Subject: Sealed stepper motor with a plug-in connector

Hello,

We build small wet-cutting tables for tile and stone, and sell them from a catalogue to workshops and colleges. Spray and slurry get into the open motors we fit now. We need a sealed stepper motor with a connector, 5,000 a year, at a works cost of no more than €120 each.

It must bolt to our existing NEMA 34 plates: 86 mm square flange, 73.025 mm pilot 1.5 mm high, and four M5 screws on a 69.6 mm square, driven from the motor's side. There is 170 mm behind the plate. Only on the connector's side may anything stand outside the 86 mm square, and there no more than 75 mm from the shaft's axis, without the cable. One person fits the motor at arm's length, so please keep it under 5.5 kg.

Our pulleys need a 14 h7 shaft, 30 mm long, with two flats at right angles, 25 mm long and 13 mm across to the far side. The belt pulls with up to 200 N, taken at the tip, and there can be 60 N along the shaft either way.

The driver is two-phase, 4 A a phase, on a 140 V bus. We need 1.8 degrees a step, 9 N m holding with both phases on, and lightly loaded moves up to 1,000 rpm. The table often stands holding for hours in a 40 °C room. All axes are horizontal, so nothing has to hold with the power off. Bearings should last 10,000 running hours.

Protection is IP65 with the cable plugged in. The shaft's passage is excluded, as it lies inside our closed belt housing. Our cable has a four-pole M12 A-coded plug, and the earth lead ends in an M4 ring lug. Connectors get knocked off, so a customer must be able to change one with a screwdriver, without disturbing the rotor or the winding.

Regards,
Purchasing

# The design

**Nine newton metres in 170 mm**

The step angle fixes the type. With two phases there are four steps to a rotor tooth, so 1.8 degrees needs 360 / (4 × 1.8) = 50 teeth. A toothed rotor with magnets inside, a hybrid, gives that directly. A smaller motor with a gearbox would add backlash and cost, so I drive direct.

The 86 mm square limits the diameter, so torque has to come from length. My rotor is 52 mm across and is built of stacks: two toothed cores of 13.5 mm with a 2 mm neodymium disc between them. I estimate 9.4 N m hot from three stacks, or 3.1 N m each. Two would give 6.3 N m and fail. Four would add a 30 mm pitch to a 150 mm body and break the 170 mm limit.

One long stack with a single magnet is simpler, but starves. The disc's face is π/4 × (48² − 22.1²) = 1,426 mm², which at 1.1 T carries at most 1.6 mWb. A core of 40.5 mm with half of its 48 facing stator teeth in line, each 1.3 mm wide, offers 1,260 mm² and could use 2.1 mWb at 1.7 T. So there are three magnets. Neighbouring stacks face like pole to like pole across a 1 mm aluminium spacer.

An aluminium sleeve round the stator would seal it easily. But the yoke beside the poles is 5.1 mm thick, and half of a 10 mm pole's flux needs 5 mm. A 3 mm sleeve would take more than half of that. I leave the sheets as the outer wall, clamp them between two end bells, and coat their edges with epoxy. The corners are relieved about the mounting holes, so that a key reaches the M5 screws from behind.

Each of the eight poles carries 28 turns of 0.9 mm wire, four coils in series to a phase. That is 112 ampere-turns at 4 A. A phase has about 27 m of wire: 0.0172 × 27 / 0.636 = 0.73 ohm, so both phases lose 2 × 4² × 0.73 = 23 W cold and about 30 W hot. The four sides, 4 × 0.086 × 0.15 = 0.052 m², would run some 58 K over the room at 10 W/m²K, before the plate takes its share. Class F wire (155 °C), N35SH magnets (150 °C) and PET liners (some 130 °C) bear that, with 30 K to spare for a hotter winding. Skin doesn't: in a 40 °C room the sides can reach 98 °C, so a yellow triangle with 25 mm sides, on the motor's side, warns of a hot surface. Its symbol is cut out of the film and the black epoxy shows through, which leaves no print for slurry to wear off. The motor's data sheet, still to be written, must give the same warning, and the table's handbook must repeat it.

Speed pulls the other way. At 1,000 rpm the current alternates at 833 Hz. With an estimated 15 mH, 4 A would need 2π × 833 × 0.015 × 4 = 314 V, and the bus has 140 V. By inductance alone, about 19 turns would admit full current, but with only 76 ampere-turns to hold with. Holding torque matters more here, since the fast moves are lightly loaded. But the magnets induce some 6 / 4 × 105 = 157 V at that speed, so the torque left must be worked out, and the buyer asked what those moves need.

**Eight hundredths of air**

The torque rests on an air gap of 0.08 mm. If the bells were located on the outside of the stamped sheets, their errors would go into the gap. So each bell has a 52.18 mm spigot, pressed 2 mm into the honed 52.16 mm bore, and its bearing seat is turned in the same chucking. Seats, bearings, run-out and the 200 N side load can add up to 0.013 + 0.010 + 0.012 + 0.008 + 0.005 = 0.048 mm off centre. The magnets pull sideways with about 13 N/µm against 50 N/µm of shaft and bearings, which raises it to 0.048 / (1 − 13/50) = 0.065 mm. That leaves 0.015 mm.

The bearings are 6202, centred 7 and 115.5 mm behind the mounting face. With 200 N at the tip, the front one carries 200 × 145.5 / 108.5 = 268 N. Half the worst magnetic pull, 13 × 65 / 2 = 420 N, brings it to about 690 N. With a rating of 7.6 kN the life is (7,600 / 690)³ = 1,340 million turns, or 22,000 hours at 1,000 rpm. Thrust and preload, at most 60 + 75 N, are under a quarter of the 690 N and don't count.

The shaft is stainless 303, because magnetic steel would short-circuit the discs threaded on it. Where the flats end, I count only the 12 mm round inside them: 200 × 25 / 170 = 29 MPa in bending and 9,000 / 339 = 27 MPa in shear, together 55 MPa against a yield near 240. Turning makes it fatigue: tripled for the flats' sharp ends, it is 165 MPa, under a limit again near 240.

Forward thrust goes through the shaft's shoulder and the front bearing into the bell. Rearward thrust meets a wave washer first: it pushes the rear bearing, which slides in its seat, and the shaft with it forward by an estimated 45 to 75 N. At most 15 N of the 60 is left for the front bearing's press fit and the circlip behind it. At the nominal 0.005 mm, pressure is 0.005/15 × 200,000 × 0.2 = 13 MPa on about 500 mm², which grips with some 800 N at 0.12 friction. The loosest k5 fit, 0.001 mm, gives 160 N on paper.

**One die, two bells and the €120**

A motor takes 192 stator and 162 rotor sheets, nearly 1.8 million a year in all. One progressive die stamps both from 0.5 mm electrical steel M400-50A, the rotor's out of the stator's middle, and locks them into stacks by half-sheared pegs. That saves strip and loose handling. A rotor sheet turned over stands half a tooth further round, so one shape serves both ends of a magnet.

The bells and rear cover are die cast in A380. Milled from solid, the rear bell would start as an 86 × 93 × 38 mm block of 0.82 kg. As castings they need draft and even walls, and only the fits, grooves, joint and seal faces, holes and the wall round the winding are machined. The end insulators are moulded in glass-filled nylon in plain two-part moulds. Bearings, magnets, O-rings, screws and connectors are bought.

**Slurry outside, a socket that comes off**

An O-ring of 1.5 mm cord lies in a 1.15 mm groove in each bell, squeezed 23 %. The tie bores run outside it, so sealant covers that part of the joint and a sealing washer sits under each head. Four M4 × 125 screws at 1.3 N m pull about 1.3 / (0.2 × 0.004) = 1,600 N each. Friction at the joint then holds 6,400 × 0.15 × 0.04 = 38 N m against the motor's 9.

Soldering the coils to the M12 receptacle would save a plug, but a broken receptacle would then mean work on the winding. Instead the coil ends meet on a ring-shaped link board with a small socket, which reaches into a wiring room under the rear cover. Receptacle, gasket, four leads and plug form one harness. The plug is 10 mm over its corners and latch and passes an 11 mm hole. The leads bow aside, so the plug can be drawn while the receptacle is still screwed down. All four poles carry phase current, so the earth lug has its own M4 screw.

For assembly, the stator is lined, wound in place, soldered to its board, varnished and honed. The rotor is bonded, ground, magnetised and fitted with the front bell. It enters the bore between rigid centres, since the magnets would otherwise pull it against the teeth. The rear bell, tie screws and epoxy follow, then the harness and cover.

**Against the brief**

- NEMA 34 face, M5 access, shaft and flats: met, with a 73.025 × 1.5 mm pilot, 5.6 mm holes on 69.6 mm, and a 14 h7 × 30 mm shaft with flats 25 mm long, 13 mm across.
- Length behind the plate: met, 150 of 170 mm. Connector: met, 64.7 of 75 mm from the axis.
- Mass: met, 4.4 kg specified; my sum of the pieces comes to 4.7 kg, under 5.5.
- 1.8 degrees, two phases: met.
- 9 N m at 4 A: to be tested. The 9.4 N m estimate leaves little margin. If it falls short, the cores must grow into the spare 20 mm.
- 1,000 rpm on 140 V: to be tested, with torque well below the holding value.
- Long holding at 40 °C: to be tested.
- 200 N across and 60 N along: met by calculation. Bearings: fatigue life met, 22,000 hours by calculation against 10,000; grease life isn't shown, and must be worked out for the bearings' heat and tested.
- IP65 without the shaft's passage: to be tested.
- M12 A-coded connection: missed, as the receptacle isn't rated for 4 A on a hot case. M4 earth: met. Changing the connector: met, with eight screws.
- €120 at 5,000 a year: not costed; pieces and assembly must be priced before release. The shared die, the castings and the direct drive serve it.

The air gap isn't settled: it keeps only 0.015 mm in the worst case, on estimated stiffness, which must be measured first. I accept some weak spots. The link board is varnished in with the winding and can't be replaced. Without current only about 0.3 N m, by estimate, holds the shaft, which horizontal axes allow.

One I don't accept: the receptacle works at its full 4 A rating, which is given for 40 °C, and in a 40 °C room the case is always hotter. That could melt it and start a fire, so before release it and the cable's A-coded plug must give way to an M12 pair whose four live poles are rated for 4 A and 140 V at the case temperature the holding test finds. The inner plug's 6.5 A rating must be checked at that heat too. The cable is the buyer's, so the change needs their word too. The model still has the A-coded receptacle.

design.py (build123d, millimetres) builds the pieces and their assembly, and ends with product, the parts list, where each made piece names the folder of its shop programs. Part 1 of 2:

FILE: design.py
"""Sealed two-phase hybrid stepper motor: 86 mm frame, three stacks, 1.8 degrees, 4 A, 9 N m.

The motor's own frame: z runs along the shaft from the mounting face to the rear, y is up.
"""

import functools
import math

from build123d import *


# Outline
FRAME = 86
LENGTH = 150
BAND = 56  # what the corner reliefs leave of each side
BAND_R = 5
RELIEF_R = 7

# Mounting face, NEMA 34
FLANGE_T = 7.5
FLANGE_R = 6
MOUNT_PITCH = 69.6
MOUNT_D = 5.6
PILOT_D = 73.025
PILOT_H = 1.5
PILOT_EDGE = 0.3
PILOT_UNDERCUT, PILOT_UNDERCUT_L = 0.2, 0.5  # lets a sharp-edged plate lie flat on the flange

# Face of the pilot
RECESS_R = (18.5, 28)
RECESS_DEPTH = 0.6
RECESS_RIB = 6
OPENING_D = 16
NOTCH_W = 4.5
NOTCH_SPAN = 21  # a tool with four prongs backs the inner ring here while the shaft is pressed in
PORT_D = 2  # feeds wicking compound to the front bearing's seat, and is plugged by it
PORT_PITCH = 24
PORT_DEPTH = 4.5

# Tie screws, one every quarter turn
TIE_X, TIE_Y = -24, 38
TIES = [(TIE_X, TIE_Y), (-TIE_Y, TIE_X), (-TIE_X, -TIE_Y), (TIE_Y, -TIE_X)]
TIE_POCKET_W = 8.5
TIE_POCKET_DEPTH = 4.2  # as cast; head and washer stay under the mounting face
TIE_HOLE_D = 4.5
TIE_LENGTH = 125
TIE_CORE_D, TIE_THREAD_Z = 5, 121.5  # cored clear down to the thread in the rear bell
SEAL_WASHER = (4.5, 7, 1)  # bore, outside, thickness

# Along the body
STATOR_FRONT = 13.5
STATOR_L = 96
STATOR_REAR = STATOR_FRONT + STATOR_L
REAR_PARTING = 128
BELL_END = 145.5

# Die castings
STOCK = 0.5  # on faces that are machined
DRAFT = 1.5
LONG_DRAFT = 1
CORE_DRAFT = 2
POCKET_DRAFT = 3
CAST_R = 1
ROOT_R = 0.6  # at the foot of walls, ribs and bosses

# Inside of both bells; depths count from the stator's end
ROOM_R = 38.7
WINDING_R = 32.5  # the middle of the end turns, where the leads leave
FRONT_ROOM = 11
REAR_ROOM = 15.5
WALL_RUN_OUT = 0.5  # the room's wall is milled true to the spigot as far as the insulator reaches, and so much further
SPIGOT_L = 2
SPIGOT_TIGHT = 0.02  # turned 0.015 to 0.028 over the least bore, which is honed to +0.015: never loose
HUB_STOCK = 0.3
SPIGOT_RUN_OUT = 0.5
LEAD_IN = 0.5
NOSE_R = 0.4
SEAT_PLAY = 0.008  # H6, fine turned in one chucking with the spigot
SHOULDER_R = 14
FRONT_RELIEF = 12.8
HUB_POCKET_R, HUB_POCKET_W, HUB_POCKET_DEPTH, HUB_POCKET_ARC, HUB_POCKETS = 21.8, 3.6, 10, 44, 6
REAR_POCKET_DEPTH = 7.5
LOBE_X, LOBE_Y, LOBE_L, LOBE_W, LOBE_ANGLE = 22.2, 38.5, 8, 3.6, 23  # pockets that core out the corners
REAR_LOBE_DEPTH = 13.5
ORING_BORE, ORING_CORD = 79, 1.5
GROOVE_W, GROOVE_DEPTH = 2, 1.15

# Tapped holes: thread, pitch, depth of thread, depth of drill
TIE_TAP = (4, 0.7, 10, 12)
COVER_TAP = (3, 0.5, 7.5, 9.5)
RECEPTACLE_TAP = (2.5, 0.45, 5, 6.5)
EARTH_TAP = (4, 0.7, 7.5, 9.5)
DRILL_POINT = 140

# Bosses on the rear bell
PAD = 21
PAD_R = 3
PAD_X, PAD_Z = 11.5, 133
BOSS_TOP = 49.5
PAD_TOP = BOSS_TOP - STOCK
LAND_D = 4.6  # the receptacle is clamped on four lands, which limit its gasket's squeeze
DECK = FRAME / 2 - 0.3  # the flat that both bosses stand on
PAD_ROOT = FRAME / 2 - 1
EARTH_Z = 117
EARTH_W = 11
LEAD_HOLE_D = 11  # passes the wired lead plug, which is 10 over its corners and latch
LEAD_HOLE_DEPTH = 12
PAD_CORE_D, PAD_CORE_Z = 5, 127.5  # thins the pad over the web
CHANNEL_W, CHANNEL_TOP = 16, 40.5  # thins the wall under the blank boss
PLAIN_WASHER = (4.3, 8, 0.8)
SPRING_WASHER = (4.1, 7.6, 1)
SCREW_LENGTH = 8  # earth and cover screws

# Receptacle, M12 x 1 A-coded to IEC 61076-2-101
RECEPTACLE = 20
RECEPTACLE_T = 2.2
RECEPTACLE_PITCH = 14
RECEPTACLE_H = 14.7
RECEPTACLE_SCREW_L = 6
BARREL_D, BARREL_H = 12, 13.3
BARREL_PITCH, BARREL_TURNS = 1, 8  # its thread, for the coupling nut of the driver's cable, is drawn as rings
INSERT_D, INSERT_BORE, INSERT_DEPTH = 10.5, 8.3, 9.5
STUB_D, STUB_L = 10.2, 12.5  # lines the hole in the bell
NECK_D = 8.8  # keeps the gasket captive under the flange
PIN_D, PIN_CIRCLE, PIN_TOP = 1, 5, 12.5
KEY_ANGLE = -45
CUP_D, CUP_L = 1.8, 3

# Wiring room
WIRING_WALL = 3.5
SCREW_BOSS_R = 6.5
LEAD_D, LEAD_BEND = 1.6, 5
LEAD_LOOP = 16  # the leads bow aside, so that the plug can be drawn with the receptacle screwed down
WINDOW_L, WINDOW_W = 14, 8  # in the web, round the link board's socket
SOCKET, SOCKET_H, SOCKET_WALL, SOCKET_PITCH = 5.9, 9, 0.6, 2.5  # Nano-Fit header, two rows of two
SOCKET_PIN_D, SOCKET_HOLE_D, SOCKET_TAIL = 0.8, 1.2, 3
SOCKET_PEG_Y, SOCKET_PEG_HOLE_D = 2.59, 1.3
PLUG_L, PLUG_NOSE, LATCH_W = 7, 7, 3.6
CONTACT_D, CONTACT_L = 1.7, 10

# Rear cover
COVER_INSET = 0.3
COVER_WALL = 2.5
EAR_T = 2.5
EAR_W = 8
EAR_CUT = 2.5
STOP_R = 3.1  # limits the gasket's squeeze
COVER_HOLE_D = 3.6
LIP_PLAY, LIP_T, LIP_H = 0.4, 2, 1.5

# Both gaskets, squeezed by a third
GASKET_T, GASKET_GAP, GASKET_PLAY = 1.5, 1, 0.2
LAND_TOP = PAD_TOP + GASKET_GAP

# Sheets: one die takes the rotor's out of the stator's middle, and locks each kind into stacks
SHEET_T = 0.5
LOCK_D, LOCK_H, LOCK_TIGHT = 2, 0.3, 0.02  # half-sheared pegs; their bare flanks also earth every stator sheet
STATOR_LOCKS = [Rot(Z=90 * k) * Pos(38, 0) for k in range(4)]
ROTOR_LOCKS = [Rot(Z=60 + 120 * k) * Pos(18, 0) for k in range(3)]

# Stator
STATOR_SHEETS = round(STATOR_L / SHEET_T)  # the die gauges the strip and adds or drops sheets: the length holds to 0.25 under load
SHEET_INSET = 0.5
SKIN_T = 0.3
POLES = 8
POLE_W = 10
POLE_TEETH = 6
POLE_TOOTH_PITCH = 7
SHOE_BACK = 29.7
SLOT_R, SLOT_LEAN = 38, 9
SLOT_CORNER, MOUTH_CORNER, MOUTH_CHAMFER = 0.8, 0.4, 0.6  # the liner curves round the mouth's broken corners
SLOT_MOUTH = 3.2
TOOTH_GAP, TOOTH_DEPTH = 1.9, 1.2  # on the rotor too; teeth 0.4 of their pitch wide keep the detent torque low

# Rotor, 4.4e-4 kg m2
ROTOR_D = 52  # ground to -0.01
# Off centre, with every part at its limit and 60 K warm: spigots 0, seats 0.013 + 0.010, bearings 0.012, run-out 0.008 and the
# rated side load 0.005. The magnets pull with 13 N/um against the 50 N/um of shaft and bearings, which makes 0.065 of that.
AIR_GAP = 0.08  # the least
BORE_D = ROTOR_D + 2 * AIR_GAP
ROTOR_TEETH = 50
STACKS = 3
CORE_SHEETS = 27
CORE_L = CORE_SHEETS * SHEET_T
MAGNET_D, MAGNET_T = 48, 2
SPACER_T = 1
STACK_PITCH = 2 * CORE_L + MAGNET_T + SPACER_T  # the cores are gauged in sets, to 0.5 in all; 2 is left to the rear hub
ROTOR_FRONT = STATOR_FRONT + SPIGOT_L + 1
BOND_PLAY, KEY_PLAY = 0.04, 0.02
DISC_PLAY = 0.1

# Bearings, 6202
BEARING_BORE, BEARING_D, BEARING_W = 15, 35, 11
INNER_RING_D, OUTER_RING_BORE = 21.4, 21.9
BALLS, BALL_D, BALL_CIRCLE = 8, 6, 25.3
BEARING_LIP, BEARING_LIP_PLAY = 0.6, 0.04
FRONT_BEARING = 1.5
FRONT_SHOULDER = FRONT_BEARING + BEARING_W
REAR_BEARING = STATOR_REAR + 0.5
CIRCLIP_T, CIRCLIP_W, CIRCLIP_LUG, CIRCLIP_EYE_D, CIRCLIP_MOUTH = 1.5, 3.4, 5.4, 2.5, 9  # DIN 472 for 35; takes the thrust toward the rear
CIRCLIP_GROOVE_D, CIRCLIP_GROOVE_W = 37, 1.6
CIRCLIP_GROOVE_Z = FRONT_SHOULDER - (CIRCLIP_GROOVE_W - CIRCLIP_T) / 2
WAVE_BORE, WAVE_D, WAVE_T, WAVES = 28.5, 34, 0.4, 3
WAVE_GAP, WAVE_BITE = 1.5, 0.15  # the gap holds to 0.35, and the preload to 45 to 75 N
FRONT_SEAT = STATOR_FRONT - FRONT_BEARING
REAR_SEAT = REAR_BEARING + BEARING_W + WAVE_GAP - STATOR_REAR
SEAT_D = BEARING_D + SEAT_PLAY
SPIGOT_D = BORE_D + SPIGOT_TIGHT

# Shaft
SHAFT_D = 14  # h7
SHAFT_OUT = 30
FLAT_L, FLAT_ACROSS = 25, 13
SHAFT_ANGLE = 20
CENTRE_D, CENTRE_PILOT_D, CENTRE_DEPTH = 5, 2.5, 5  # for 60 degree centres
JOURNAL_D = BEARING_BORE + 0.005  # k5
JOURNAL_FRONT = FRONT_BEARING - 1
SHAFT_END = REAR_BEARING + BEARING_W + 1
ABUTMENT_D = 20  # both shoulders touch the inner ring only
COLLAR_D, COLLAR_L = 24, 3
CORE_BORE = 22
CORE_SEAT_D = CORE_BORE - BOND_PLAY
KEYWAY_W, KEYWAY_FLOOR = 3, 9.5
UNDERCUT_W, UNDERCUT_DEPTH = 1, 0.15  # run-out for the grinding wheel at each shoulder
UNDERCUTS = [(JOURNAL_D, FRONT_SHOULDER - UNDERCUT_W), (CORE_SEAT_D, ROTOR_FRONT), (JOURNAL_D, REAR_BEARING)]

# Slot liners, in one length through the stack
LINER_T, LINER_PLAY = 0.25, 0.05
LINER_OUT = 2.5  # creepage for 250 V at each end
LINER_LIP_R = 28.5  # and in the slot's mouth

# Coils: 28 turns, whose copper fills 30 % of the slots; heights count from the stack's end
WIRE_D, ENAMEL_D, WIRE_PITCH = 0.9, 0.95, 0.96
LAYERS, COLUMNS = 5, 6
COIL_STANDOFF = LINER_PLAY + LINER_T + WIRE_PITCH / 2
COIL_R, COIL_HALF = SHOE_BACK + COIL_STANDOFF, POLE_W / 2 + COIL_STANDOFF  # the first wire: from the axis, and from the pole's middle
COIL_BEND, TAIL_BEND, TAIL_SLOPE = 1.5, 1.2, 45
WRAP_H = 10

# End insulators; heights count from the stack's end
LINER_STOP = LINER_OUT + 0.2
CAP_PLAY = 0.15
SADDLE_H, SADDLE_T, SADDLE_R, SADDLE_END = 4.2, 1.2, 0.8, 37.9
CHEEK_T, CHEEK_W, CHEEK_H = 1.5, 19, 9.5
CHEEK_FACE = SHOE_BACK + LINER_T
RIM_R, RIM_T = 38.3, 1.15
GATE_FLAT = 37.4  # the rim runs straight over the pole at +X, which leaves 1.3 to the bell for the gate's vestige
SADDLE_ENDS = [GATE_FLAT - 0.2, *[SADDLE_END] * (POLES - 1)]  # each lies inside the rim
FINE_DRAFT = 0.5
POST, POST_H = 2.6, 8.5
TERMINAL, TERMINAL_L = 0.64, 9.5  # square wire: only its corners bite into the post, which they don't split
TERMINAL_HOLE_D, TERMINAL_DEPTH = 0.82, 4
TERMINALS = [(CHEEK_FACE - POST / 2, side * (CHEEK_W - POST) / 2) for side in (1, -1)]  # a coil's start and finish
PEG_D, PEG_R, PEG_H = 2.2, 37, 14.9  # they enter the board before the terminals do
PEG_ANGLES = (90, 135, 270)  # uneven, so that it fits one way only

# Link board and film
BOARD_R = (27.7, 37.7)
BOARD_T = 1.6
BOARD_H = 11.5
BOARD_Z = STATOR_REAR + BOARD_H
BOARD_HOLE_D = 1.2
BOARD_NOTCH_W = 2.1
FILM_R = (28.5, 37)
FILM_T = 0.25
FILM_GAP = 16

# Warning label
LABEL, LABEL_T, LABEL_Z = 25, 0.1, 95  # a triangle; the sides can reach 98 C


def slope(degrees):
    return math.tan(math.radians(degrees))


def section(*corners):
    """Half a section about Z through the corners (r, z) or (r, z, radius)."""
    with BuildSketch() as half:
        Polygon(*[corner[:2] for corner in corners], align=None)
        for r, z, radius in (corner for corner in corners if len(corner) == 3):
            fillet(half.vertices().sort_by_distance((r, z, 0))[0], radius)
    return Plane.XZ * half.sketch


def drafted(sketch, start, end, angle, radius=0):
    """A prism on the sketch that narrows by the draft angle from z = start to z = end, where its edge may be rounded."""
    base = Plane((0, 0, start), z_dir=(0, 0, end - start))
    with BuildPart() as prisms:
        for face in sketch.faces():
            with BuildPart() as prism:
                extrude(Pos(Z=start) * face, amount=abs(end - start), dir=base.z_dir)
                draft(prism.faces().filter_by(Plane.XY, reverse=True), base, angle)
                if radius:
                    fillet(prism.faces().sort_by(Axis(base.origin, base.z_dir))[-1].edges(), radius)
    return prisms.part


def circles(places, d):
    with BuildSketch() as plan:
        with Locations(*places):
            Circle(d / 2)
    return plan.sketch


def square(pitch, x=0, y=0):
    """The four corners of a square pattern."""
    return [(x + a * pitch / 2, y + b * pitch / 2) for a, b in ((1, 1), (-1, 1), (-1, -1), (1, -1))]


def point_length(d):
    return d / 2 / slope(DRILL_POINT / 2)


def tapped_hole(d, pitch, thread, drill):
    """A blind tapped hole from z = 0 downward."""
    core = d - pitch
    with BuildPart() as hole:
        revolve(section((0, 0), (0, -drill - point_length(core)), (core / 2, -drill), (core / 2, -thread), (d / 2, -thread), (d / 2, 0)), Axis.Z)
    return hole.part


def tap_cores(places, size, start, way):
    """Cast leads for the tap drill."""
    d, pitch, thread, _ = size
    return drafted(circles(places, d - pitch + 0.05), start, start + way * thread, CORE_DRAFT)


def ring(bore, outside, thickness):
    with BuildPart() as part:
        with BuildSketch():
            Circle(outside / 2)
            Circle(bore / 2, mode=Mode.SUBTRACT)
        extrude(amount=thickness)
    return part.part


def outline(inset=0.0):
    """The body's section: a square whose corners are relieved for the mounting screws."""
    across, band = FRAME - 2 * inset, BAND - 2 * inset
    with BuildSketch() as plan:
        Rectangle(across, band)
        Rectangle(band, across)
        corners = plan.vertices().sort_by_distance((0, 0, 0))
        fillet(corners[4:], max(BAND_R - inset, CAST_R))
        fillet(plan.vertices().sort_by_distance((0, 0, 0))[:4], RELIEF_R + inset)
    return plan.sketch


def wiring_room(inset=0.0):
    """The mouth of the rear bell, which passes inside the four screw bosses."""
    with BuildSketch() as plan:
        add(outline(WIRING_WALL + inset))
        with Locations(*TIES):
            Circle(SCREW_BOSS_R + inset, mode=Mode.SUBTRACT)
        fillet([v for v in plan.vertices() if any(abs(math.dist((v.X, v.Y), at) - SCREW_BOSS_R - inset) < 1e-4 for at in TIES)], 2 * CAST_R)
    return plan.sketch


def screw_pockets(width):
    """Four pockets round the screw heads, open to the sides."""
    with BuildSketch() as plan:
        with PolarLocations(0, 4):
            with Locations((TIE_X, TIE_Y + width / 2)):
                SlotCenterToCenter(width, width, rotation=90)
    return plan.sketch


def hub_pockets():
    with BuildSketch() as plan:
        with BuildLine(mode=Mode.PRIVATE):
            middle = CenterArc((0, 0), HUB_POCKET_R, -HUB_POCKET_ARC / 2, HUB_POCKET_ARC)
        with PolarLocations(0, HUB_POCKETS):
            SlotArc(middle, HUB_POCKET_W)
    return plan.sketch


def lobe_pockets(side):
    """Side 1: in the four corners without a screw; side -1: at the tie screws."""
    with BuildSketch() as plan:
        with PolarLocations(0, 4):
            with Locations((side * LOBE_X, LOBE_Y)):
                SlotOverall(LOBE_L, LOBE_W, rotation=-side * LOBE_ANGLE)
    return plan.sketch


def depth_section(face, way, *corners):
    """A section through corners (r, depth), where depths count from z = face along way, 1 or -1."""
    return section(*[(r, face + way * depth, *radius) for r, depth, *radius in corners])


def cast_hub(face, way):
    return depth_section(face, way, (0, 0), (0, -SPIGOT_L), (WINDING_R, -SPIGOT_L), (WINDING_R, 0))


def cast_room(face, way, depth):
    """The room for the end turns, between hub and wall."""
    hub, lean = SPIGOT_D / 2 + HUB_STOCK, slope(CORE_DRAFT)
    return depth_section(face, way, (hub, -SPIGOT_L), (hub + lean * (depth + SPIGOT_L), depth, CAST_R),
                        (ROOM_R - lean * depth, depth, CAST_R), (ROOM_R + lean * SPIGOT_L, -SPIGOT_L))


def cast_seat(face, way, seat, relief):
    """The cored bearing seat, and the relief that clears the inner ring."""
    mouth, floor = BEARING_D / 2 - 0.3, seat - STOCK
    return depth_section(face, way, (0, -SPIGOT_L), (mouth, -SPIGOT_L), (mouth - slope(CORE_DRAFT) * (floor + SPIGOT_L), floor, CAST_R),
                        (SHOULDER_R, floor), (SHOULDER_R - 0.5, relief, CAST_R), (0, relief))


def turned_spigot(face, way):
    """What the lathe takes off the joint face and the spigot."""
    r = SPIGOT_D / 2
    return depth_section(face, way, (r - LEAD_IN, -SPIGOT_L), (r, LEAD_IN - SPIGOT_L), (r, SPIGOT_RUN_OUT, NOSE_R),
                        (WINDING_R, SPIGOT_RUN_OUT), (WINDING_R, 0), (FRAME, 0), (FRAME, -SPIGOT_L))


def turned_seat(face, way, seat):
    r = SEAT_D / 2
    return depth_section(face, way, (0, -SPIGOT_L), (r + LEAD_IN, -SPIGOT_L), (r, LEAD_IN - SPIGOT_L), (r, seat, NOSE_R), (0, seat))


def milled_wall(face, way, height):
    """Takes the draft out of the room's wall round an insulator of this height."""
    depth = height + WALL_RUN_OUT
    return depth_section(face, way, (WINDING_R, -SPIGOT_L), (ROOM_R, -SPIGOT_L), (ROOM_R, depth), (WINDING_R, depth))


def seal_groove(face, way):
    r = ORING_BORE / 2
    return depth_section(face, way, (r, 0), (r, GROOVE_DEPTH), (r + GROOVE_W, GROOVE_DEPTH), (r + GROOVE_W, 0))


def on_top(height):
    """A plane across the top of the motor; its y runs toward the front."""
    return Plane((0, height, 0), x_dir=(1, 0, 0), z_dir=(0, 1, 0))


@functools.cache
def front_bell_casting():
    side = (STATOR_FRONT, -1)
    with BuildSketch() as flange:
        RectangleRounded(FRAME, FRAME, FLANGE_R)
    with BuildSketch() as recesses:
        Circle(RECESS_R[1])
        Circle(RECESS_R[0], mode=Mode.SUBTRACT)
        for angle in (45, -45):
            Rectangle(PILOT_D, RECESS_RIB, rotation=angle, mode=Mode.SUBTRACT)
        fillet(recesses.edges().filter_by(GeomType.LINE).vertices(), 0.6)
    with BuildSketch() as opening:
        Circle(OPENING_D / 2)
        for angle in (0, 90):
            Rectangle(NOTCH_SPAN, NOTCH_W, rotation=angle)
        fillet(opening.vertices(), 0.5)
    with BuildPart() as neck:
        add(drafted(outline(), FLANGE_T, STATOR_FRONT + STOCK, DRAFT))
        Cylinder(FRAME, 2 * FLANGE_T)
        fillet(neck.faces().filter_by(Plane.XY).sort_by(Axis.Z)[1].inner_wires().edges(), ROOT_R)
        add(drafted(flange.sketch, FLANGE_T, STATOR_FRONT + STOCK, DRAFT), mode=Mode.INTERSECT)
    with BuildPart() as bell:
        add(drafted(flange.sketch, FLANGE_T, -STOCK, DRAFT))
        add(neck.part)
        add(drafted(circles([(0, 0)], PILOT_D + 2 * STOCK), -STOCK, -PILOT_H, 2 * POCKET_DRAFT))
        revolve(cast_hub(*side), Axis.Z)
        revolve(cast_room(*side, FRONT_ROOM), Axis.Z, mode=Mode.SUBTRACT)
        revolve(cast_seat(*side, FRONT_SEAT, FRONT_RELIEF), Axis.Z, mode=Mode.SUBTRACT)
        add(drafted(hub_pockets(), STATOR_FRONT + SPIGOT_L, STATOR_FRONT + SPIGOT_L - HUB_POCKET_DEPTH, POCKET_DRAFT, CAST_R), mode=Mode.SUBTRACT)
        add(drafted(recesses.sketch, -PILOT_H, RECESS_DEPTH - PILOT_H, 20), mode=Mode.SUBTRACT)
        add(drafted(opening.sketch, -PILOT_H, STATOR_FRONT - FRONT_RELIEF, 2 * POCKET_DRAFT), mode=Mode.SUBTRACT)
        add(drafted(screw_pockets(TIE_POCKET_W), -STOCK, TIE_POCKET_DEPTH, POCKET_DRAFT), mode=Mode.SUBTRACT)
        add(drafted(circles(square(MOUNT_PITCH), MOUNT_D - STOCK), -STOCK, FLANGE_T, POCKET_DRAFT), mode=Mode.SUBTRACT)
        add(drafted(circles(TIES, TIE_HOLE_D - STOCK), STATOR_FRONT + STOCK, FLANGE_T, POCKET_DRAFT, CAST_R), mode=Mode.SUBTRACT)
        add(drafted(lobe_pockets(1), STATOR_FRONT + STOCK, STATOR_FRONT - FRONT_ROOM, POCKET_DRAFT, CAST_R), mode=Mode.SUBTRACT)
    return bell.part


def make_front_bell():
    side = (STATOR_FRONT, -1)
    pilot, root = PILOT_D / 2, PILOT_D / 2 - PILOT_UNDERCUT
    with BuildPart() as port:
        revolve(section((0, -PILOT_H), (PORT_D / 2, -PILOT_H), (PORT_D / 2, PORT_DEPTH - PILOT_H), (0, PORT_DEPTH - PILOT_H + 0.3 * PORT_D)), Axis.Z)
    with BuildPart() as bell:
        add(front_bell_casting())
        revolve(turned_spigot(*side), Axis.Z, mode=Mode.SUBTRACT)
        revolve(turned_seat(*side, FRONT_SEAT), Axis.Z, mode=Mode.SUBTRACT)
        with Locations((0, 0, CIRCLIP_GROOVE_Z)):
            add(ring(2 * SHOULDER_R, CIRCLIP_GROOVE_D, CIRCLIP_GROOVE_W), mode=Mode.SUBTRACT)
        revolve(section((pilot - PILOT_EDGE, -PILOT_H), (FRAME, -PILOT_H), (FRAME, 0), (root, 0, PILOT_UNDERCUT), (root, PILOT_UNDERCUT - PILOT_UNDERCUT_L),
                        (pilot, -PILOT_UNDERCUT_L), (pilot, PILOT_EDGE - PILOT_H)), Axis.Z, mode=Mode.SUBTRACT)
        revolve(seal_groove(*side), Axis.Z, mode=Mode.SUBTRACT)
        revolve(milled_wall(*side, CHEEK_H), Axis.Z, mode=Mode.SUBTRACT)
        with Locations(*square(MOUNT_PITCH)):
            Hole(MOUNT_D / 2)
        with Locations(*TIES):
            Hole(TIE_HOLE_D / 2)
        with Locations(*square(PORT_PITCH)):
            add(port.part, mode=Mode.SUBTRACT)
    return bell.part


@functools.cache
def rear_bell_casting():
    side = (STATOR_REAR, 1)
    with BuildSketch() as pads:
        with GridLocations(2 * PAD_X, 0, 2, 1):
            RectangleRounded(PAD, PAD, PAD_R)
        with Locations((-PAD_X, (PAD_Z - EARTH_Z) / 2)):
            SlotCenterToCenter(PAD_Z - EARTH_Z, EARTH_W, rotation=90)
        fillet(pads.vertices().sort_by_distance((-PAD_X, PAD / 2, 0))[:2], CAST_R)
    with BuildPart() as bosses:
        add(drafted(pads.sketch, PAD_ROOT, BOSS_TOP, CORE_DRAFT, CAST_R))
        add(drafted(circles(square(RECEPTACLE_PITCH, -PAD_X), LAND_D + 2 * STOCK), BOSS_TOP - CAST_R, LAND_TOP + STOCK, 2 * POCKET_DRAFT))
    with BuildPart() as top_cores:
        add(drafted(circles([(-PAD_X, -PAD_Z)], LEAD_HOLE_D - STOCK), BOSS_TOP, FRAME / 2 - 2, POCKET_DRAFT, CAST_R))
        add(drafted(circles([(-PAD_X, -PAD_CORE_Z)], PAD_CORE_D), BOSS_TOP, PAD_ROOT - STOCK, POCKET_DRAFT, CAST_R))
        add(tap_cores([(-PAD_X, -EARTH_Z)], EARTH_TAP, BOSS_TOP, -1))
    with BuildSketch() as channel:
        with Locations((PAD_X, CHANNEL_TOP)):
            RectangleRounded(CHANNEL_W, CHANNEL_W / 2, 2 * CAST_R, align=(Align.CENTER, Align.MAX))
    with BuildSketch() as window:
        with Locations((0, -WINDING_R)):
            RectangleRounded(WINDOW_L, WINDOW_W, CAST_R)
    with BuildPart() as bell:
        add(drafted(outline(), REAR_PARTING, STATOR_REAR - STOCK, LONG_DRAFT))
        add(drafted(outline(), REAR_PARTING, BELL_END + STOCK, LONG_DRAFT))
        split(bisect_by=on_top(DECK), keep=Keep.BOTTOM)
        add(Pos(Z=PAD_Z) * (on_top(0) * bosses.part))
        deck = bell.faces().filter_by(Plane.XZ).sort_by(Axis.Y)[0]
        fillet(deck.inner_wires().edges(), ROOT_R)
        revolve(cast_hub(*side), Axis.Z)
        revolve(cast_room(*side, REAR_ROOM), Axis.Z, mode=Mode.SUBTRACT)
        revolve(cast_seat(*side, REAR_SEAT, REAR_ROOM), Axis.Z, mode=Mode.SUBTRACT)
        add(drafted(hub_pockets(), STATOR_REAR - SPIGOT_L, STATOR_REAR - SPIGOT_L + HUB_POCKET_DEPTH, POCKET_DRAFT, CAST_R), mode=Mode.SUBTRACT)
        add(drafted(wiring_room(), BELL_END + STOCK, REAR_PARTING, CORE_DRAFT, 0.8), mode=Mode.SUBTRACT)
        add(drafted(hub_pockets(), REAR_PARTING, REAR_PARTING - REAR_POCKET_DEPTH, POCKET_DRAFT, CAST_R), mode=Mode.SUBTRACT)
        add(drafted(lobe_pockets(1), STATOR_REAR - STOCK, STATOR_REAR + REAR_LOBE_DEPTH, CORE_DRAFT, CAST_R), mode=Mode.SUBTRACT)
        add(drafted(lobe_pockets(-1), STATOR_REAR - STOCK, TIE_THREAD_Z - STOCK, CORE_DRAFT, CAST_R), mode=Mode.SUBTRACT)
        add(drafted(circles(TIES, TIE_CORE_D), STATOR_REAR - STOCK, TIE_THREAD_Z, DRAFT), mode=Mode.SUBTRACT)
        add(tap_cores(TIES, TIE_TAP, TIE_THREAD_Z, 1), mode=Mode.SUBTRACT)
        add(tap_cores(TIES, COVER_TAP, BELL_END + STOCK, -1), mode=Mode.SUBTRACT)
        add(on_top(0) * top_cores.part, mode=Mode.SUBTRACT)
        add(drafted(channel.sketch, BELL_END + STOCK, REAR_PARTING + CAST_R, LONG_DRAFT, CAST_R), mode=Mode.SUBTRACT)
        add(drafted(window.sketch, REAR_PARTING, STATOR_REAR + REAR_ROOM, POCKET_DRAFT), mode=Mode.SUBTRACT)
    return bell.part


def make_rear_bell():
    side = (STATOR_REAR, 1)
    lands = square(RECEPTACLE_PITCH, -PAD_X, -PAD_Z)
    tie, cover, flange, earth = (tapped_hole(*size) for size in (TIE_TAP, COVER_TAP, RECEPTACLE_TAP, EARTH_TAP))
    with BuildPart() as bell:
        add(rear_bell_casting())
        revolve(turned_spigot(*side), Axis.Z, mode=Mode.SUBTRACT)
        revolve(turned_seat(*side, REAR_SEAT), Axis.Z, mode=Mode.SUBTRACT)
        revolve(seal_groove(*side), Axis.Z, mode=Mode.SUBTRACT)
        revolve(milled_wall(*side, PEG_H), Axis.Z, mode=Mode.SUBTRACT)
        split(bisect_by=Plane.XY.offset(BELL_END), keep=Keep.BOTTOM)
        with Locations((0, PAD_TOP, PAD_Z)):
            Box(FRAME, FRAME, FRAME, align=(Align.MAX, Align.MIN, Align.CENTER), mode=Mode.SUBTRACT)
        extrude(on_top(PAD_TOP) * circles(lands, LAND_D), amount=GASKET_GAP)
        with Locations(*[Location((x, y, TIE_THREAD_Z), (180, 0, 0)) for x, y in TIES]):
            add(tie, mode=Mode.SUBTRACT)
        with Locations(*[(x, y, BELL_END) for x, y in TIES]):
            add(cover, mode=Mode.SUBTRACT)
        with Locations(on_top(PAD_TOP)):
            with Locations((-PAD_X, -PAD_Z)):
                Hole(LEAD_HOLE_D / 2, LEAD_HOLE_DEPTH)
            with Locations(*[(x, y, GASKET_GAP) for x, y in lands]):
                add(flange, mode=Mode.SUBTRACT)
            with Locations((-PAD_X, -EARTH_Z)):
                add(earth, mode=Mode.SUBTRACT)
    return bell.part


def make_rear_cover():
    """Its screw stops stand on z = 0."""
    top = LENGTH - BELL_END
    with BuildSketch() as ears:
        add(screw_pockets(EAR_W))
        with PolarLocations(0, 4):
            with Locations((TIE_X, TIE_Y - EAR_CUT)):
                Rectangle(EAR_W, 2 * EAR_W, align=(Align.MAX, Align.MIN))
    with BuildPart() as cover:
        add(drafted(outline(COVER_INSET), GASKET_GAP, top, DRAFT, 0.5))
        add(drafted(wiring_room(LIP_PLAY), GASKET_GAP, -LIP_H, 2 * POCKET_DRAFT))
        add(drafted(wiring_room(LIP_PLAY + LIP_T), -LIP_H, top - COVER_WALL, 2 * POCKET_DRAFT, ROOT_R), mode=Mode.SUBTRACT)
        add(drafted(circles(TIES, 2 * STOP_R), GASKET_GAP, 0, 2 * POCKET_DRAFT))
        fillet(cover.faces().filter_by(Plane.XY).filter_by_position(Axis.Z, GASKET_GAP - 0.01, GASKET_GAP + 0.01)[0].inner_wires().edges(), ROOT_R)
        add(drafted(ears.sketch, top, EAR_T, POCKET_DRAFT, ROOT_R), mode=Mode.SUBTRACT)
        add(drafted(circles(TIES, COVER_HOLE_D + 2 * EAR_T * slope(POCKET_DRAFT)), EAR_T, 0, POCKET_DRAFT), mode=Mode.SUBTRACT)
    return cover.part


def make_cover_gasket():
    clear = STOP_R + GASKET_PLAY
    with BuildPart() as gasket:
        with BuildSketch():
            add(outline(COVER_INSET))
            add(wiring_room(), mode=Mode.SUBTRACT)
            with PolarLocations(0, 4):
                with Locations((TIE_X + clear, TIE_Y - clear)):
                    RectangleRounded(2 * EAR_W, 2 * EAR_W, clear, align=(Align.MAX, Align.MIN), mode=Mode.SUBTRACT)
        extrude(amount=GASKET_T)
    return gasket.part


def slot(inset=0.0):
    """The winding slot that lies about +X, between two poles, with its mouth."""
    half, lean = 180 / POLES, slope(SLOT_LEAN)
    sin, cos = math.sin(math.radians(half)), math.cos(math.radians(half))
    mouth, shoe, flank, back = SLOT_MOUTH / 2 - inset, SHOE_BACK + inset, POLE_W / 2 + inset, SLOT_R - inset * math.hypot(1, lean)
    lip, root = (shoe - mouth * sin) / cos, (back - flank * (sin - cos * lean)) / (cos + sin * lean)
    side = [Vector(BORE_D / 2 - 1, mouth), Vector(lip, mouth), *(Vector(x, -flank).rotate(Axis.Z, half) for x in (shoe, root))]
    with BuildSketch() as plan:
        Polygon(*[(p.X, -p.Y) for p in side], (back, 0), *[(p.X, p.Y) for p in reversed(side)], align=None)
        fillet([v for v in plan.vertices() if abs(v.Y) > SLOT_MOUTH or v.X > lip + 1], SLOT_CORNER - inset)
        lips = plan.vertices().sort_by_distance((lip, 0, 0))[:2]
        if inset:
            fillet(lips, MOUTH_CORNER + inset)
        else:
            chamfer(lips, MOUTH_CHAMFER)
    return plan.sketch


def pole_gaps():
    """The angles of the gaps between the stator's teeth."""
    return [360 * pole / POLES + POLE_TOOTH_PITCH * (k + 1 - POLE_TEETH / 2) for pole in range(POLES) for k in range(POLE_TEETH - 1)]


def rotor_gaps():
    """A quarter of a pitch off the key tab: a sheet that is turned over stands half a pitch further."""
    return [360 * (k + 0.25) / ROTOR_TEETH for k in range(ROTOR_TEETH)]


def locking_sheet(plan, locks):
    """A sheet with a pit under each peg."""
    up = (Align.CENTER, Align.CENTER, Align.MIN)
    with BuildPart() as sheet:
        extrude(plan, amount=SHEET_T)
        with Locations(*locks):
            Cylinder(LOCK_D / 2, LOCK_H, align=up, mode=Mode.SUBTRACT)
            with Locations((0, 0, SHEET_T)):
                Cylinder((LOCK_D + LOCK_TIGHT) / 2, LOCK_H, align=up)
    return sheet.part


def end_sheet(plan, locks):
    """Pierced for the pegs: it parts one stack from the next in the die, and leaves the end flat."""
    with BuildPart() as sheet:
        extrude(plan, amount=SHEET_T)
        with Locations(*locks):
            Hole(LOCK_D / 2)
    return sheet.part


@functools.cache
def stator_plan():
    winding_slot = slot()
    with BuildSketch() as plan:
        add(outline(SHEET_INSET))
        Circle(BORE_D / 2, mode=Mode.SUBTRACT)
        with PolarLocations(0, POLES, 180 / POLES):
            add(winding_slot, mode=Mode.SUBTRACT)
        with Locations(*[Rot(Z=angle) * Pos(BORE_D / 2 - TOOTH_DEPTH, 0) for angle in pole_gaps()]):
            SlotOverall(4 * TOOTH_DEPTH, TOOTH_GAP, mode=Mode.SUBTRACT)
        with Locations(*TIES):
            Circle(TIE_HOLE_D / 2, mode=Mode.SUBTRACT)
    return plan.sketch


def make_stator_sheet():
    return locking_sheet(stator_plan(), STATOR_LOCKS)


def make_stator_end_sheet():
    return end_sheet(stator_plan(), STATOR_LOCKS)


def make_stator_skin():
    """The epoxy coat that seals the edges of the sheets, and their joints with both bells."""
    with BuildPart() as skin:
        extrude(outline(SHEET_INSET - SKIN_T), amount=STATOR_L)
        chamfer(skin.faces().filter_by(Plane.XY).edges(), 0.2)
        extrude(outline(SHEET_INSET), amount=STATOR_L, mode=Mode.SUBTRACT)
    return skin.part


def make_slot_liner():
    """Lines the slot about +X; z = 0 is the front of the stack."""
    outside, inside = slot(LINER_PLAY), slot(LINER_PLAY + LINER_T)
    with BuildPart() as liner:
        with BuildSketch(Plane.XY.offset(-LINER_OUT)):
            add(outside)
            add(inside, mode=Mode.SUBTRACT)
            Rectangle(2 * LINER_LIP_R, 2 * SLOT_MOUTH, mode=Mode.SUBTRACT)
        extrude(amount=STATOR_L + 2 * LINER_OUT)
    return liner.part


def pole_strip(inner, outer, width):
    """A rectangle on the pole at +X."""
    with BuildSketch() as plan:
        with Locations(((inner + outer) / 2, 0)):
            Rectangle(outer - inner, width)
    return plan.sketch


def pole_cap(cheek_w, cheek_h, end):
    """Stands on a pole's end between two liners: a hollow saddle under the end turns, and a cheek that keeps them off the hub."""
    back, width = CHEEK_FACE - CHEEK_T, POLE_W - 2 * CAP_PLAY
    with BuildSketch() as foot:
        add(pole_strip(back, SHOE_BACK - CAP_PLAY, CHEEK_W))
        add(pole_strip(back, end, width))
    with BuildPart() as cap:
        add(drafted(foot.sketch, LINER_STOP, 0, LONG_DRAFT))
        add(drafted(pole_strip(CHEEK_FACE - SADDLE_T, end, width), LINER_STOP, SADDLE_H, LONG_DRAFT, SADDLE_R))
        add(drafted(pole_strip(back, CHEEK_FACE, cheek_w), LINER_STOP, cheek_h, LONG_DRAFT))
        add(drafted(pole_strip(back + SADDLE_T, end - SADDLE_T, width - 2 * SADDLE_T), 0, LINER_STOP, POCKET_DRAFT, ROOT_R), mode=Mode.SUBTRACT)
    return cap.part


def rim_plan(inset=0.0):
    """A circle with a flat for the gate."""
    with BuildSketch() as plan:
        Circle(RIM_R - inset)
        split(bisect_by=Plane.YZ.offset(GATE_FLAT - inset), keep=Keep.BOTTOM)
    return plan.sketch


def insulator_rim(height):
    """Joins the eight caps over the ends of the liners."""
    with BuildPart() as rim:
        add(drafted(rim_plan(), LINER_STOP, height, LONG_DRAFT))
        add(drafted(rim_plan(RIM_T), LINER_STOP, height, -FINE_DRAFT), mode=Mode.SUBTRACT)
    return rim.part


def make_insulator():
    """Lies on the front of the stack at z = 0."""
    with BuildPart() as insulator:
        add(insulator_rim(CHEEK_H))
        for pole, end in zip(PolarLocations(0, POLES), SADDLE_ENDS):
            add(pole * pole_cap(CHEEK_W, CHEEK_H, end))
    return insulator.part


def make_terminal_insulator():
    """Lies on the rear of the stack at z = 0, with two terminal posts a pole; the link board rests on its rim and cheeks."""
    with BuildSketch() as plan:
        with Locations(*TERMINALS):
            Rectangle(POST, POST)
    with BuildPart() as posts:
        add(drafted(plan.sketch, LINER_STOP, POST_H, FINE_DRAFT))
        with Locations(*[(x, y, POST_H) for x, y in TERMINALS]):
            Hole(TERMINAL_HOLE_D / 2, TERMINAL_DEPTH)
    peg = drafted(circles([(PEG_R, 0)], PEG_D), LINER_STOP, PEG_H, LONG_DRAFT, ROOT_R)
    with BuildPart() as insulator:
        add(insulator_rim(BOARD_H))
        for pole, end in zip(PolarLocations(0, POLES), SADDLE_ENDS):
            add(pole * pole_cap(POLE_W, BOARD_H, end))
        with PolarLocations(0, POLES):
            add(posts.part)
        with Locations(*[Rot(Z=angle) for angle in PEG_ANGLES]):
            add(peg)
    return insulator.part


def make_terminal_pin():
    with BuildPart() as pin:
        Box(TERMINAL, TERMINAL, TERMINAL_L, align=(Align.CENTER, Align.CENTER, Align.MIN))
        chamfer(pin.edges().filter_by(Plane.XY), TERMINAL / 4)
    return pin.part


def coil_legs():
    """(x, y, layer) of each pass through the slots, in the order of winding: to the front on +y, back on -y."""
    places = [(0, 0)]
    for layer in range(LAYERS):
        places += [(column, layer) for column in range(COLUMNS)[:: -1 if layer % 2 else 1] for _ in range(2)][1:]
    return [(COIL_R + column * WIRE_PITCH, (-1) ** k * (COIL_HALF + layer * WIRE_PITCH), layer) for k, (column, layer) in enumerate(places)]


def coil_corners():
    """(point, radius) along the wire. The start leaves between cheek and post, under the later layers; the finish lies on top.

    Both ends run just past their terminals; the two wraps round each are not drawn
    """
    legs, wrap = coil_legs(), STATOR_L + WRAP_H
    jog = STATOR_L + LINER_OUT + TAIL_BEND * slope(TAIL_SLOPE / 2)
    first, last = (Vector(x + TERMINAL / 2, y + TERMINAL / 2, wrap) for x, y in TERMINALS)
    start, finish = Vector(first.X + WIRE_D / 2, COIL_HALF, wrap), Vector(*legs[-1][:2], wrap)
    corners = [(Vector(start.X, first.Y, wrap), 0), (start, TAIL_BEND),
               (Vector(start.X, COIL_HALF, jog + (COIL_R - start.X) / slope(TAIL_SLOPE)), TAIL_BEND), (Vector(COIL_R, COIL_HALF, jog), TAIL_BEND)]
    for k, arch in enumerate(zip(legs, legs[1:])):
        height = SADDLE_H + (arch[1][2] + 0.5) * WIRE_PITCH
        corners += [(Vector(x, y, STATOR_L + height if k % 2 else -height), COIL_BEND + layer * WIRE_PITCH) for x, y, layer in arch]
    reach = last - finish
    tail = (reach + reach.normalized() * TERMINAL).rotate(Axis.Z, -math.degrees(math.asin(WIRE_D / 2 / reach.length)))
    return [*corners, (finish, TAIL_BEND), (finish + tail, 0)]


def make_coil():
    """On the pole at +X, drawn over the enamel; z = 0 is the front of the stack."""
    points, radii = zip(*coil_corners())
    with BuildPart() as coil:
        with BuildLine() as wire:
            FilletPolyline(*points, radius=list(radii[1:-1]))
        with BuildSketch(Plane(points[0], z_dir=points[1] - points[0])):
            Circle(ENAMEL_D / 2)
        sweep(path=wire.wire())
    return coil.part


def make_link_board():
    with BuildPart() as board:
        add(ring(2 * BOARD_R[0], 2 * BOARD_R[1], BOARD_T))
        with BuildSketch():
            with Locations(*[Rot(Z=angle) * Pos(PEG_R + BOARD_NOTCH_W / 2, 0) for angle in PEG_ANGLES]):
                SlotCenterToCenter(BOARD_NOTCH_W, BOARD_NOTCH_W)
        extrude(amount=BOARD_T, mode=Mode.SUBTRACT)
        with PolarLocations(0, POLES):
            with Locations(*TERMINALS):
                Hole(BOARD_HOLE_D / 2)
        with Locations(*square(SOCKET_PITCH, WINDING_R)):
            Hole(SOCKET_HOLE_D / 2)
        with Locations((WINDING_R, SOCKET_PEG_Y)):
            Hole(SOCKET_PEG_HOLE_D / 2)
    return board.part


def make_film():
    with BuildPart() as film:
        with BuildSketch() as plan:
            Circle(FILM_R[1])
            Circle(FILM_R[0], mode=Mode.SUBTRACT)
            with Locations((WINDING_R, 0)):
                Rectangle(FILM_GAP, FILM_GAP, mode=Mode.SUBTRACT)
            fillet(plan.vertices(), 1)
        extrude(amount=FILM_T)
    return film.part


def make_shaft():
    out, journal, seat, collar = SHAFT_D / 2, JOURNAL_D / 2, CORE_SEAT_D / 2, COLLAR_D / 2
    abutment, step, cone = ABUTMENT_D / 2, ROTOR_FRONT - COLLAR_L, (CENTRE_D - CENTRE_PILOT_D) / 2 / slope(30)
    with BuildPart() as shaft:
        revolve(section((0, -SHAFT_OUT), (out - LEAD_IN, -SHAFT_OUT), (out, LEAD_IN - SHAFT_OUT),
                        (out, JOURNAL_FRONT - LEAD_IN), (journal, JOURNAL_FRONT), (journal, FRONT_SHOULDER),
                        (abutment, FRONT_SHOULDER), (abutment, step, NOSE_R), (collar, step), (collar, ROTOR_FRONT), (seat, ROTOR_FRONT),
                        (seat, REAR_BEARING - seat + abutment), (abutment, REAR_BEARING), (journal, REAR_BEARING),
                        (journal, SHAFT_END - LEAD_IN), (journal - LEAD_IN, SHAFT_END), (0, SHAFT_END)), Axis.Z)
        for end, way in ((-SHAFT_OUT, 1), (SHAFT_END, -1)):
            revolve(depth_section(end, way, (0, 0), (CENTRE_D / 2, 0), (CENTRE_PILOT_D / 2, cone), (CENTRE_PILOT_D / 2, CENTRE_DEPTH),
                                 (0, CENTRE_DEPTH + point_length(CENTRE_PILOT_D))), Axis.Z, mode=Mode.SUBTRACT)
        for d, start in UNDERCUTS:
            with Locations((0, 0, start)):
                add(ring(d - 2 * UNDERCUT_DEPTH, COLLAR_D, UNDERCUT_W), mode=Mode.SUBTRACT)
        with BuildSketch(Plane.XY.offset(-SHAFT_OUT)):
            with PolarLocations(FLAT_ACROSS - out, 2, 0, 180):
                Rectangle(SHAFT_D, SHAFT_D, align=(Align.MIN, Align.CENTER))
        extrude(amount=FLAT_L, mode=Mode.SUBTRACT)
        with BuildSketch(Plane.YZ.offset(KEYWAY_FLOOR)):
            with Locations((0, (ROTOR_FRONT + REAR_BEARING) / 2)):
                SlotCenterToCenter(REAR_BEARING - ROTOR_FRONT, KEYWAY_W, rotation=90)
        extrude(amount=collar, mode=Mode.SUBTRACT)
    return shaft.part


@functools.cache
def rotor_plan(across=ROTOR_D):
    with BuildSketch() as plan:
        Circle(across / 2)
        Circle(CORE_BORE / 2, mode=Mode.SUBTRACT)
        with Locations((KEYWAY_FLOOR + DISC_PLAY, 0)):
            RectangleRounded(KEYWAY_W, KEYWAY_W - KEY_PLAY, 0.3, align=(Align.MIN, Align.CENTER))
        with Locations(*[Rot(Z=angle) * Pos(ROTOR_D / 2 + TOOTH_DEPTH, 0) for angle in rotor_gaps()]):
            SlotOverall(4 * TOOTH_DEPTH, TOOTH_GAP, mode=Mode.SUBTRACT)
    return plan.sketch


def make_rotor_sheet():
    return locking_sheet(rotor_plan(), ROTOR_LOCKS)


def make_rotor_end_sheet():
    return end_sheet(rotor_plan(), ROTOR_LOCKS)


def make_magnet():
    return ring(CORE_BORE + DISC_PLAY, MAGNET_D, MAGNET_T)


def make_stack_spacer():
    return ring(CORE_BORE + DISC_PLAY, MAGNET_D, SPACER_T)


def make_circlip():
    """As it sits in its groove; the band is widest opposite the mouth."""
    outside, eye = CIRCLIP_GROOVE_D / 2, (CIRCLIP_GROOVE_D - CIRCLIP_LUG) / 2
    eyes = [(side * (CIRCLIP_MOUTH + CIRCLIP_LUG) / 2, math.sqrt(eye**2 - ((CIRCLIP_MOUTH + CIRCLIP_LUG) / 2) ** 2)) for side in (1, -1)]
    with BuildPart() as clip:
        with BuildSketch():
            Circle(outside)
            with Locations((0, CIRCLIP_W / 4)):
                Circle(outside - 3 * CIRCLIP_W / 4, mode=Mode.SUBTRACT)
            with Locations(*eyes):
                Circle(CIRCLIP_LUG / 2 - 0.2)
                Circle(CIRCLIP_EYE_D / 2, mode=Mode.SUBTRACT)
            Rectangle(CIRCLIP_MOUTH + 1, CIRCLIP_GROOVE_D, align=(Align.CENTER, Align.MIN), mode=Mode.SUBTRACT)
        extrude(amount=CIRCLIP_T)
    return clip.part


def make_inner_ring():
    with BuildPart() as inner:
        add(ring(BEARING_BORE, INNER_RING_D, BEARING_W))
        chamfer(inner.edges().filter_by(GeomType.CIRCLE).group_by(SortBy.RADIUS)[0], 0.3)
        with Locations((0, 0, BEARING_W / 2)):
            Torus(BALL_CIRCLE / 2, BALL_D / 2 + 0.02, mode=Mode.SUBTRACT)
    return inner.part


def make_outer_ring():
    """With its seals, cage and balls."""
    with BuildPart() as outer:
        add(ring(OUTER_RING_BORE, BEARING_D, BEARING_W))
        chamfer(outer.edges().filter_by(GeomType.CIRCLE).group_by(SortBy.RADIUS)[-1], NOSE_R)
        with Locations((0, 0, BEARING_LIP), (0, 0, BEARING_W - 2 * BEARING_LIP)):
            add(ring(INNER_RING_D + BEARING_LIP_PLAY, BALL_CIRCLE, BEARING_LIP))
        with Locations((0, 0, BEARING_W / 2)):
            with PolarLocations(BALL_CIRCLE / 2, BALLS):
                Sphere(BALL_D / 2)
    return outer.part


def make_wave_washer():
    """About its middle plane; it stands higher than its gap, and so presses."""
    rise = (WAVE_GAP - WAVE_T) / 2 + WAVE_BITE
    with BuildPart() as wave:
        for k in range(13):
            with BuildSketch(Plane.XZ.rotated((0, 0, 30 * k / WAVES))):
                with Locations(((WAVE_BORE + WAVE_D) / 4, rise * math.sin(math.radians(30 * k)))):
                    Rectangle((WAVE_D - WAVE_BORE) / 2, WAVE_T)
        loft()
    with BuildPart() as washer:
        with PolarLocations(0, WAVES):
            add(wave.part)
    return washer.part


def make_o_ring():
    with BuildPart() as seal:
        Torus((ORING_BORE + ORING_CORD) / 2, ORING_CORD / 2)
    return seal.part


def pan_screw(d, length, head_d, head_h):
    """A cross-recessed pan head screw; the head bears on z = 0."""
    tip, rim = 0.12 * d, 0.45 * head_h
    with BuildPart() as recess:
        with BuildSketch():
            Rectangle(head_d, 0.22 * d)
            Rectangle(0.22 * d, head_d)
            RegularPolygon(0.3 * d, 4)
        extrude(amount=head_h)
        revolve(section((0, 0.25 * head_h), (0.15 * d, 0.25 * head_h), (0.54 * d, head_h), (0, head_h)), Axis.Z, mode=Mode.INTERSECT)
    with BuildPart() as screw:
        with BuildSketch(Plane.XZ):
            with BuildLine():
                Polyline((0.29 * head_d + 0.2, head_h), (0, head_h), (0, -length), (d / 2 - tip, -length), (d / 2, tip - length), (d / 2, 0), (head_d / 2, 0), (head_d / 2, rim))
                TangentArc((head_d / 2, rim), (0.29 * head_d + 0.2, head_h), tangent=(0, 1))
            make_face()
        revolve(axis=Axis.Z)
        add(recess.part, mode=Mode.SUBTRACT)
    return screw.part


def make_tie_screw():
    return pan_screw(4, TIE_LENGTH, 7, 2.6)  # JIS B 1111


def make_earth_screw():
    return pan_screw(4, SCREW_LENGTH, 7, 2.6)  # JIS B 1111


def make_cover_screw():
    return pan_screw(3, SCREW_LENGTH, 5.5, 2)  # JIS B 1111


def make_receptacle_screw():
    return pan_screw(2.5, RECEPTACLE_SCREW_L, 5, 2.1)  # ISO 7045

def make_sealing_washer():
    return ring(*SEAL_WASHER)


def make_plain_washer():
    return ring(*PLAIN_WASHER)


def make_lock_washer():
    with BuildPart() as washer:
        add(ring(*SPRING_WASHER))
        Box(SPRING_WASHER[1], 0.4, SPRING_WASHER[1], rotation=(25, 0, 0), align=(Align.MIN, Align.CENTER, Align.CENTER), mode=Mode.SUBTRACT)
    return washer.part


def receptacle_flange():
    with BuildSketch() as plan:
        RectangleRounded(RECEPTACLE, RECEPTACLE, PAD_R)
        Circle(NECK_D / 2, mode=Mode.SUBTRACT)
        with Locations(*square(RECEPTACLE_PITCH)):
            Circle(2.7 / 2, mode=Mode.SUBTRACT)
    return plan.sketch


def make_receptacle_shell():
    crest, flank = BARREL_D / 2, 0.4 * BARREL_PITCH
    with BuildPart() as groove:
        revolve(section((crest, flank), (crest - BARREL_PITCH / 2, flank / 4), (crest - BARREL_PITCH / 2, -flank / 4), (crest, -flank)), Axis.Z)
    with BuildPart() as shell:
        extrude(receptacle_flange(), amount=RECEPTACLE_T)
        add(ring(INSERT_D, BARREL_D, BARREL_H))
        chamfer(shell.edges().group_by(Axis.Z)[-1].sort_by(SortBy.RADIUS)[-1], LEAD_IN)
        with Locations(*[(0, 0, BARREL_H - (k + 1) * BARREL_PITCH) for k in range(BARREL_TURNS)]):
            add(groove.part, mode=Mode.SUBTRACT)
    return shell.part


def make_receptacle_insert():
    floor, neck = RECEPTACLE_H - INSERT_DEPTH, -(GASKET_GAP + GASKET_T) / 2
    with BuildPart() as insert:
        revolve(section((0, -STUB_L), (STUB_D / 2, -STUB_L, LEAD_IN), (STUB_D / 2, neck), (NECK_D / 2, neck), (NECK_D / 2, RECEPTACLE_T),
                        (INSERT_D / 2, RECEPTACLE_T), (INSERT_D / 2, RECEPTACLE_H, 0.4), (INSERT_BORE / 2, RECEPTACLE_H, 0.3), (INSERT_BORE / 2, floor), (0, floor)), Axis.Z)
        with BuildSketch(Plane.XY.offset(floor)):
            with PolarLocations(INSERT_BORE / 2 - 0.1, 1, KEY_ANGLE):
                Circle(0.75)
        extrude(amount=INSERT_DEPTH - 1)
        with PolarLocations(PIN_CIRCLE / 2, 4, KEY_ANGLE + 45):
            Hole(PIN_D / 2)
    return insert.part


def make_receptacle_pin():
    with BuildPart() as pin:
        revolve(section((0, -STUB_L - CUP_L), (CUP_D / 2, -STUB_L - CUP_L), (CUP_D / 2, -STUB_L), (PIN_D / 2, -STUB_L), (PIN_D / 2, PIN_TOP, 0.4), (0, PIN_TOP)), Axis.Z)
    return pin.part


def make_receptacle_gasket():
    """A cross that lies between the four lands."""
    clear = (LAND_D + GASKET_PLAY) / 2
    with BuildPart() as gasket:
        with BuildSketch():
            Rectangle(RECEPTACLE, RECEPTACLE)
            Circle(NECK_D / 2, mode=Mode.SUBTRACT)
            with PolarLocations(0, 4):
                with Locations((RECEPTACLE_PITCH / 2 - clear, RECEPTACLE_PITCH / 2 - clear)):
                    RectangleRounded(RECEPTACLE, RECEPTACLE, clear, align=Align.MIN, mode=Mode.SUBTRACT)
        extrude(amount=GASKET_T)
    return gasket.part


def plug_nose():
    """Keyed by two cut corners."""
    with BuildSketch() as nose:
        Rectangle(SOCKET - 2 * SOCKET_WALL, SOCKET - 2 * SOCKET_WALL)
        chamfer(nose.vertices().group_by(Axis.Y)[0], 0.4)
    return Plane.XY.offset(SOCKET_H - PLUG_NOSE) * nose.sketch


def make_lead_socket():
    """Stands on the link board at z = 0."""
    with BuildPart() as socket:
        Box(SOCKET, SOCKET, SOCKET_H, align=(Align.CENTER, Align.CENTER, Align.MIN))
        extrude(plug_nose(), amount=PLUG_NOSE, mode=Mode.SUBTRACT)
        with BuildSketch(Plane.YZ):
            with Locations((SOCKET / 2, SOCKET_H)):
                Polygon((0, -3), (1, -3), (0, -0.5), align=None)
        extrude(amount=1.5, both=True)
        with Locations((0, SOCKET_PEG_Y, 0)):
            Cylinder(SOCKET_PEG_HOLE_D / 2 - 0.05, SOCKET_TAIL - 1, align=(Align.CENTER, Align.CENTER, Align.MAX))
        with Locations(*square(SOCKET_PITCH)):
            Hole(SOCKET_PIN_D / 2)
    return socket.part


def make_socket_pin():
    with BuildPart() as pin:
        with BuildSketch(Plane.XY.offset(-SOCKET_TAIL)):
            Circle(SOCKET_PIN_D / 2)
        extrude(amount=SOCKET_TAIL + SOCKET_H)
    return pin.part


def make_lead_plug():
    """Where it sits in the socket, with its latch behind the socket's catch."""
    with BuildPart() as plug:
        with Locations((0, 0, SOCKET_H)):
            Box(SOCKET, SOCKET, PLUG_L, align=(Align.CENTER, Align.CENTER, Align.MIN))
        extrude(plug_nose(), amount=PLUG_NOSE)
        with BuildSketch(Plane.YZ):
            with Locations((SOCKET / 2, SOCKET_H)):
                Polygon((0, 1), (1.2, 1), (1.2, -3.1), (0.2, -3.1), (1.2, -5), (2.2, -5), (2.2, 2.5), (2.8, 7), (1.8, 7), (1.2, 2.5), (0, 2.5), align=None)
        extrude(amount=LATCH_W / 2, both=True)
        with Locations(*square(SOCKET_PITCH)):
            Hole(CONTACT_D / 2)
    return plug.part


def make_plug_contact():
    """Grips a pin of the socket from z = 0; the lead is crimped in its far end."""
    return ring(SOCKET_PIN_D, CONTACT_D, CONTACT_L)


def make_label():
    """Yellow film; the black skin shows through the hot-surface symbol, three waves over a bar."""
    foot = -LABEL * math.sin(math.radians(60)) / 2
    wave = [(0.6 * math.sin(math.radians(30 * k)), 0.5 * k) for k in range(13)]
    with BuildPart() as label:
        with BuildSketch() as plan:
            Polygon((-LABEL / 2, foot), (LABEL / 2, foot), (0, -foot), align=None)
            fillet(plan.vertices(), 1.5)
            with Locations((0, foot + 4)):
                Rectangle(12, 1.5, mode=Mode.SUBTRACT)
            with Locations(*[(x, foot + 6) for x in (-3, 0, 3)]):
                Polygon(*[(x + 0.6, y) for x, y in wave], *[(x - 0.6, y) for x, y in reversed(wave)], align=None, mode=Mode.SUBTRACT)
        extrude(amount=LABEL_T)
    return label.part


def turned_over(core):
    """North, south, south, north, north, south; the south cores are turned over about the key."""
    return core % 4 in (1, 2)


def core_places():
    """For each core the places of its sheets; the last is the end sheet's."""
    places = []
    for core in range(2 * STACKS):
        start = Pos(Z=ROTOR_FRONT + core // 2 * STACK_PITCH + core % 2 * (CORE_L + MAGNET_T))
        over = Location((0, 0, CORE_L), (180, 0, 0)) if turned_over(core) else Location()
        places.append([start * over * Pos(Z=k * SHEET_T) for k in range(CORE_SHEETS)])
    return places


if __name__ == "__main__":
    motor = Plane((0, 0, FRAME / 2), x_dir=(-1, 0, 0), z_dir=(0, 1, 0)).location
    rotor = motor * Rot(Z=SHAFT_ANGLE)
    winding = motor * Rot(Z=-90)
    pad = motor * on_top(PAD_TOP).location * Pos(-PAD_X, -PAD_Z)
    receptacle = pad * Pos(Z=GASKET_GAP)
    pins = [receptacle * Rot(Z=KEY_ANGLE + 45 + 90 * k) * Pos(PIN_CIRCLE / 2, 0) for k in range(4)]
    earth = pad * Pos(0, PAD_Z - EARTH_Z)
    poles = [winding * Rot(Z=360 * k / POLES) for k in range(POLES)]
    socket = winding * Pos(WINDING_R, 0, BOARD_Z + BOARD_T)
    contacts = [socket * Pos(x, y, SOCKET_H - PLUG_NOSE) for x, y in square(SOCKET_PITCH)]
    o_ring_depth = GROOVE_DEPTH / 2
    stator_sheet, rotor_sheet, rotor_end_sheet = make_stator_sheet(), make_rotor_sheet(), make_rotor_end_sheet()
    liner, coil, terminal_pin, socket_pin = make_slot_liner(), make_coil(), make_terminal_pin(), make_socket_pin()
    magnet, stack_spacer, inner_ring, outer_ring = make_magnet(), make_stack_spacer(), make_inner_ring(), make_outer_ring()
    tie_screw, cover_screw, receptacle_screw = make_tie_screw(), make_cover_screw(), make_receptacle_screw()
    o_ring, sealing_washer, pin, plug_contact = make_o_ring(), make_sealing_washer(), make_receptacle_pin(), make_plug_contact()

    assembly = Compound(children=[
        motor * make_front_bell(),  # Front bell-1
        motor * make_rear_bell(),  # Rear bell-1
        motor * Pos(Z=BELL_END) * make_rear_cover(),  # Rear cover-1
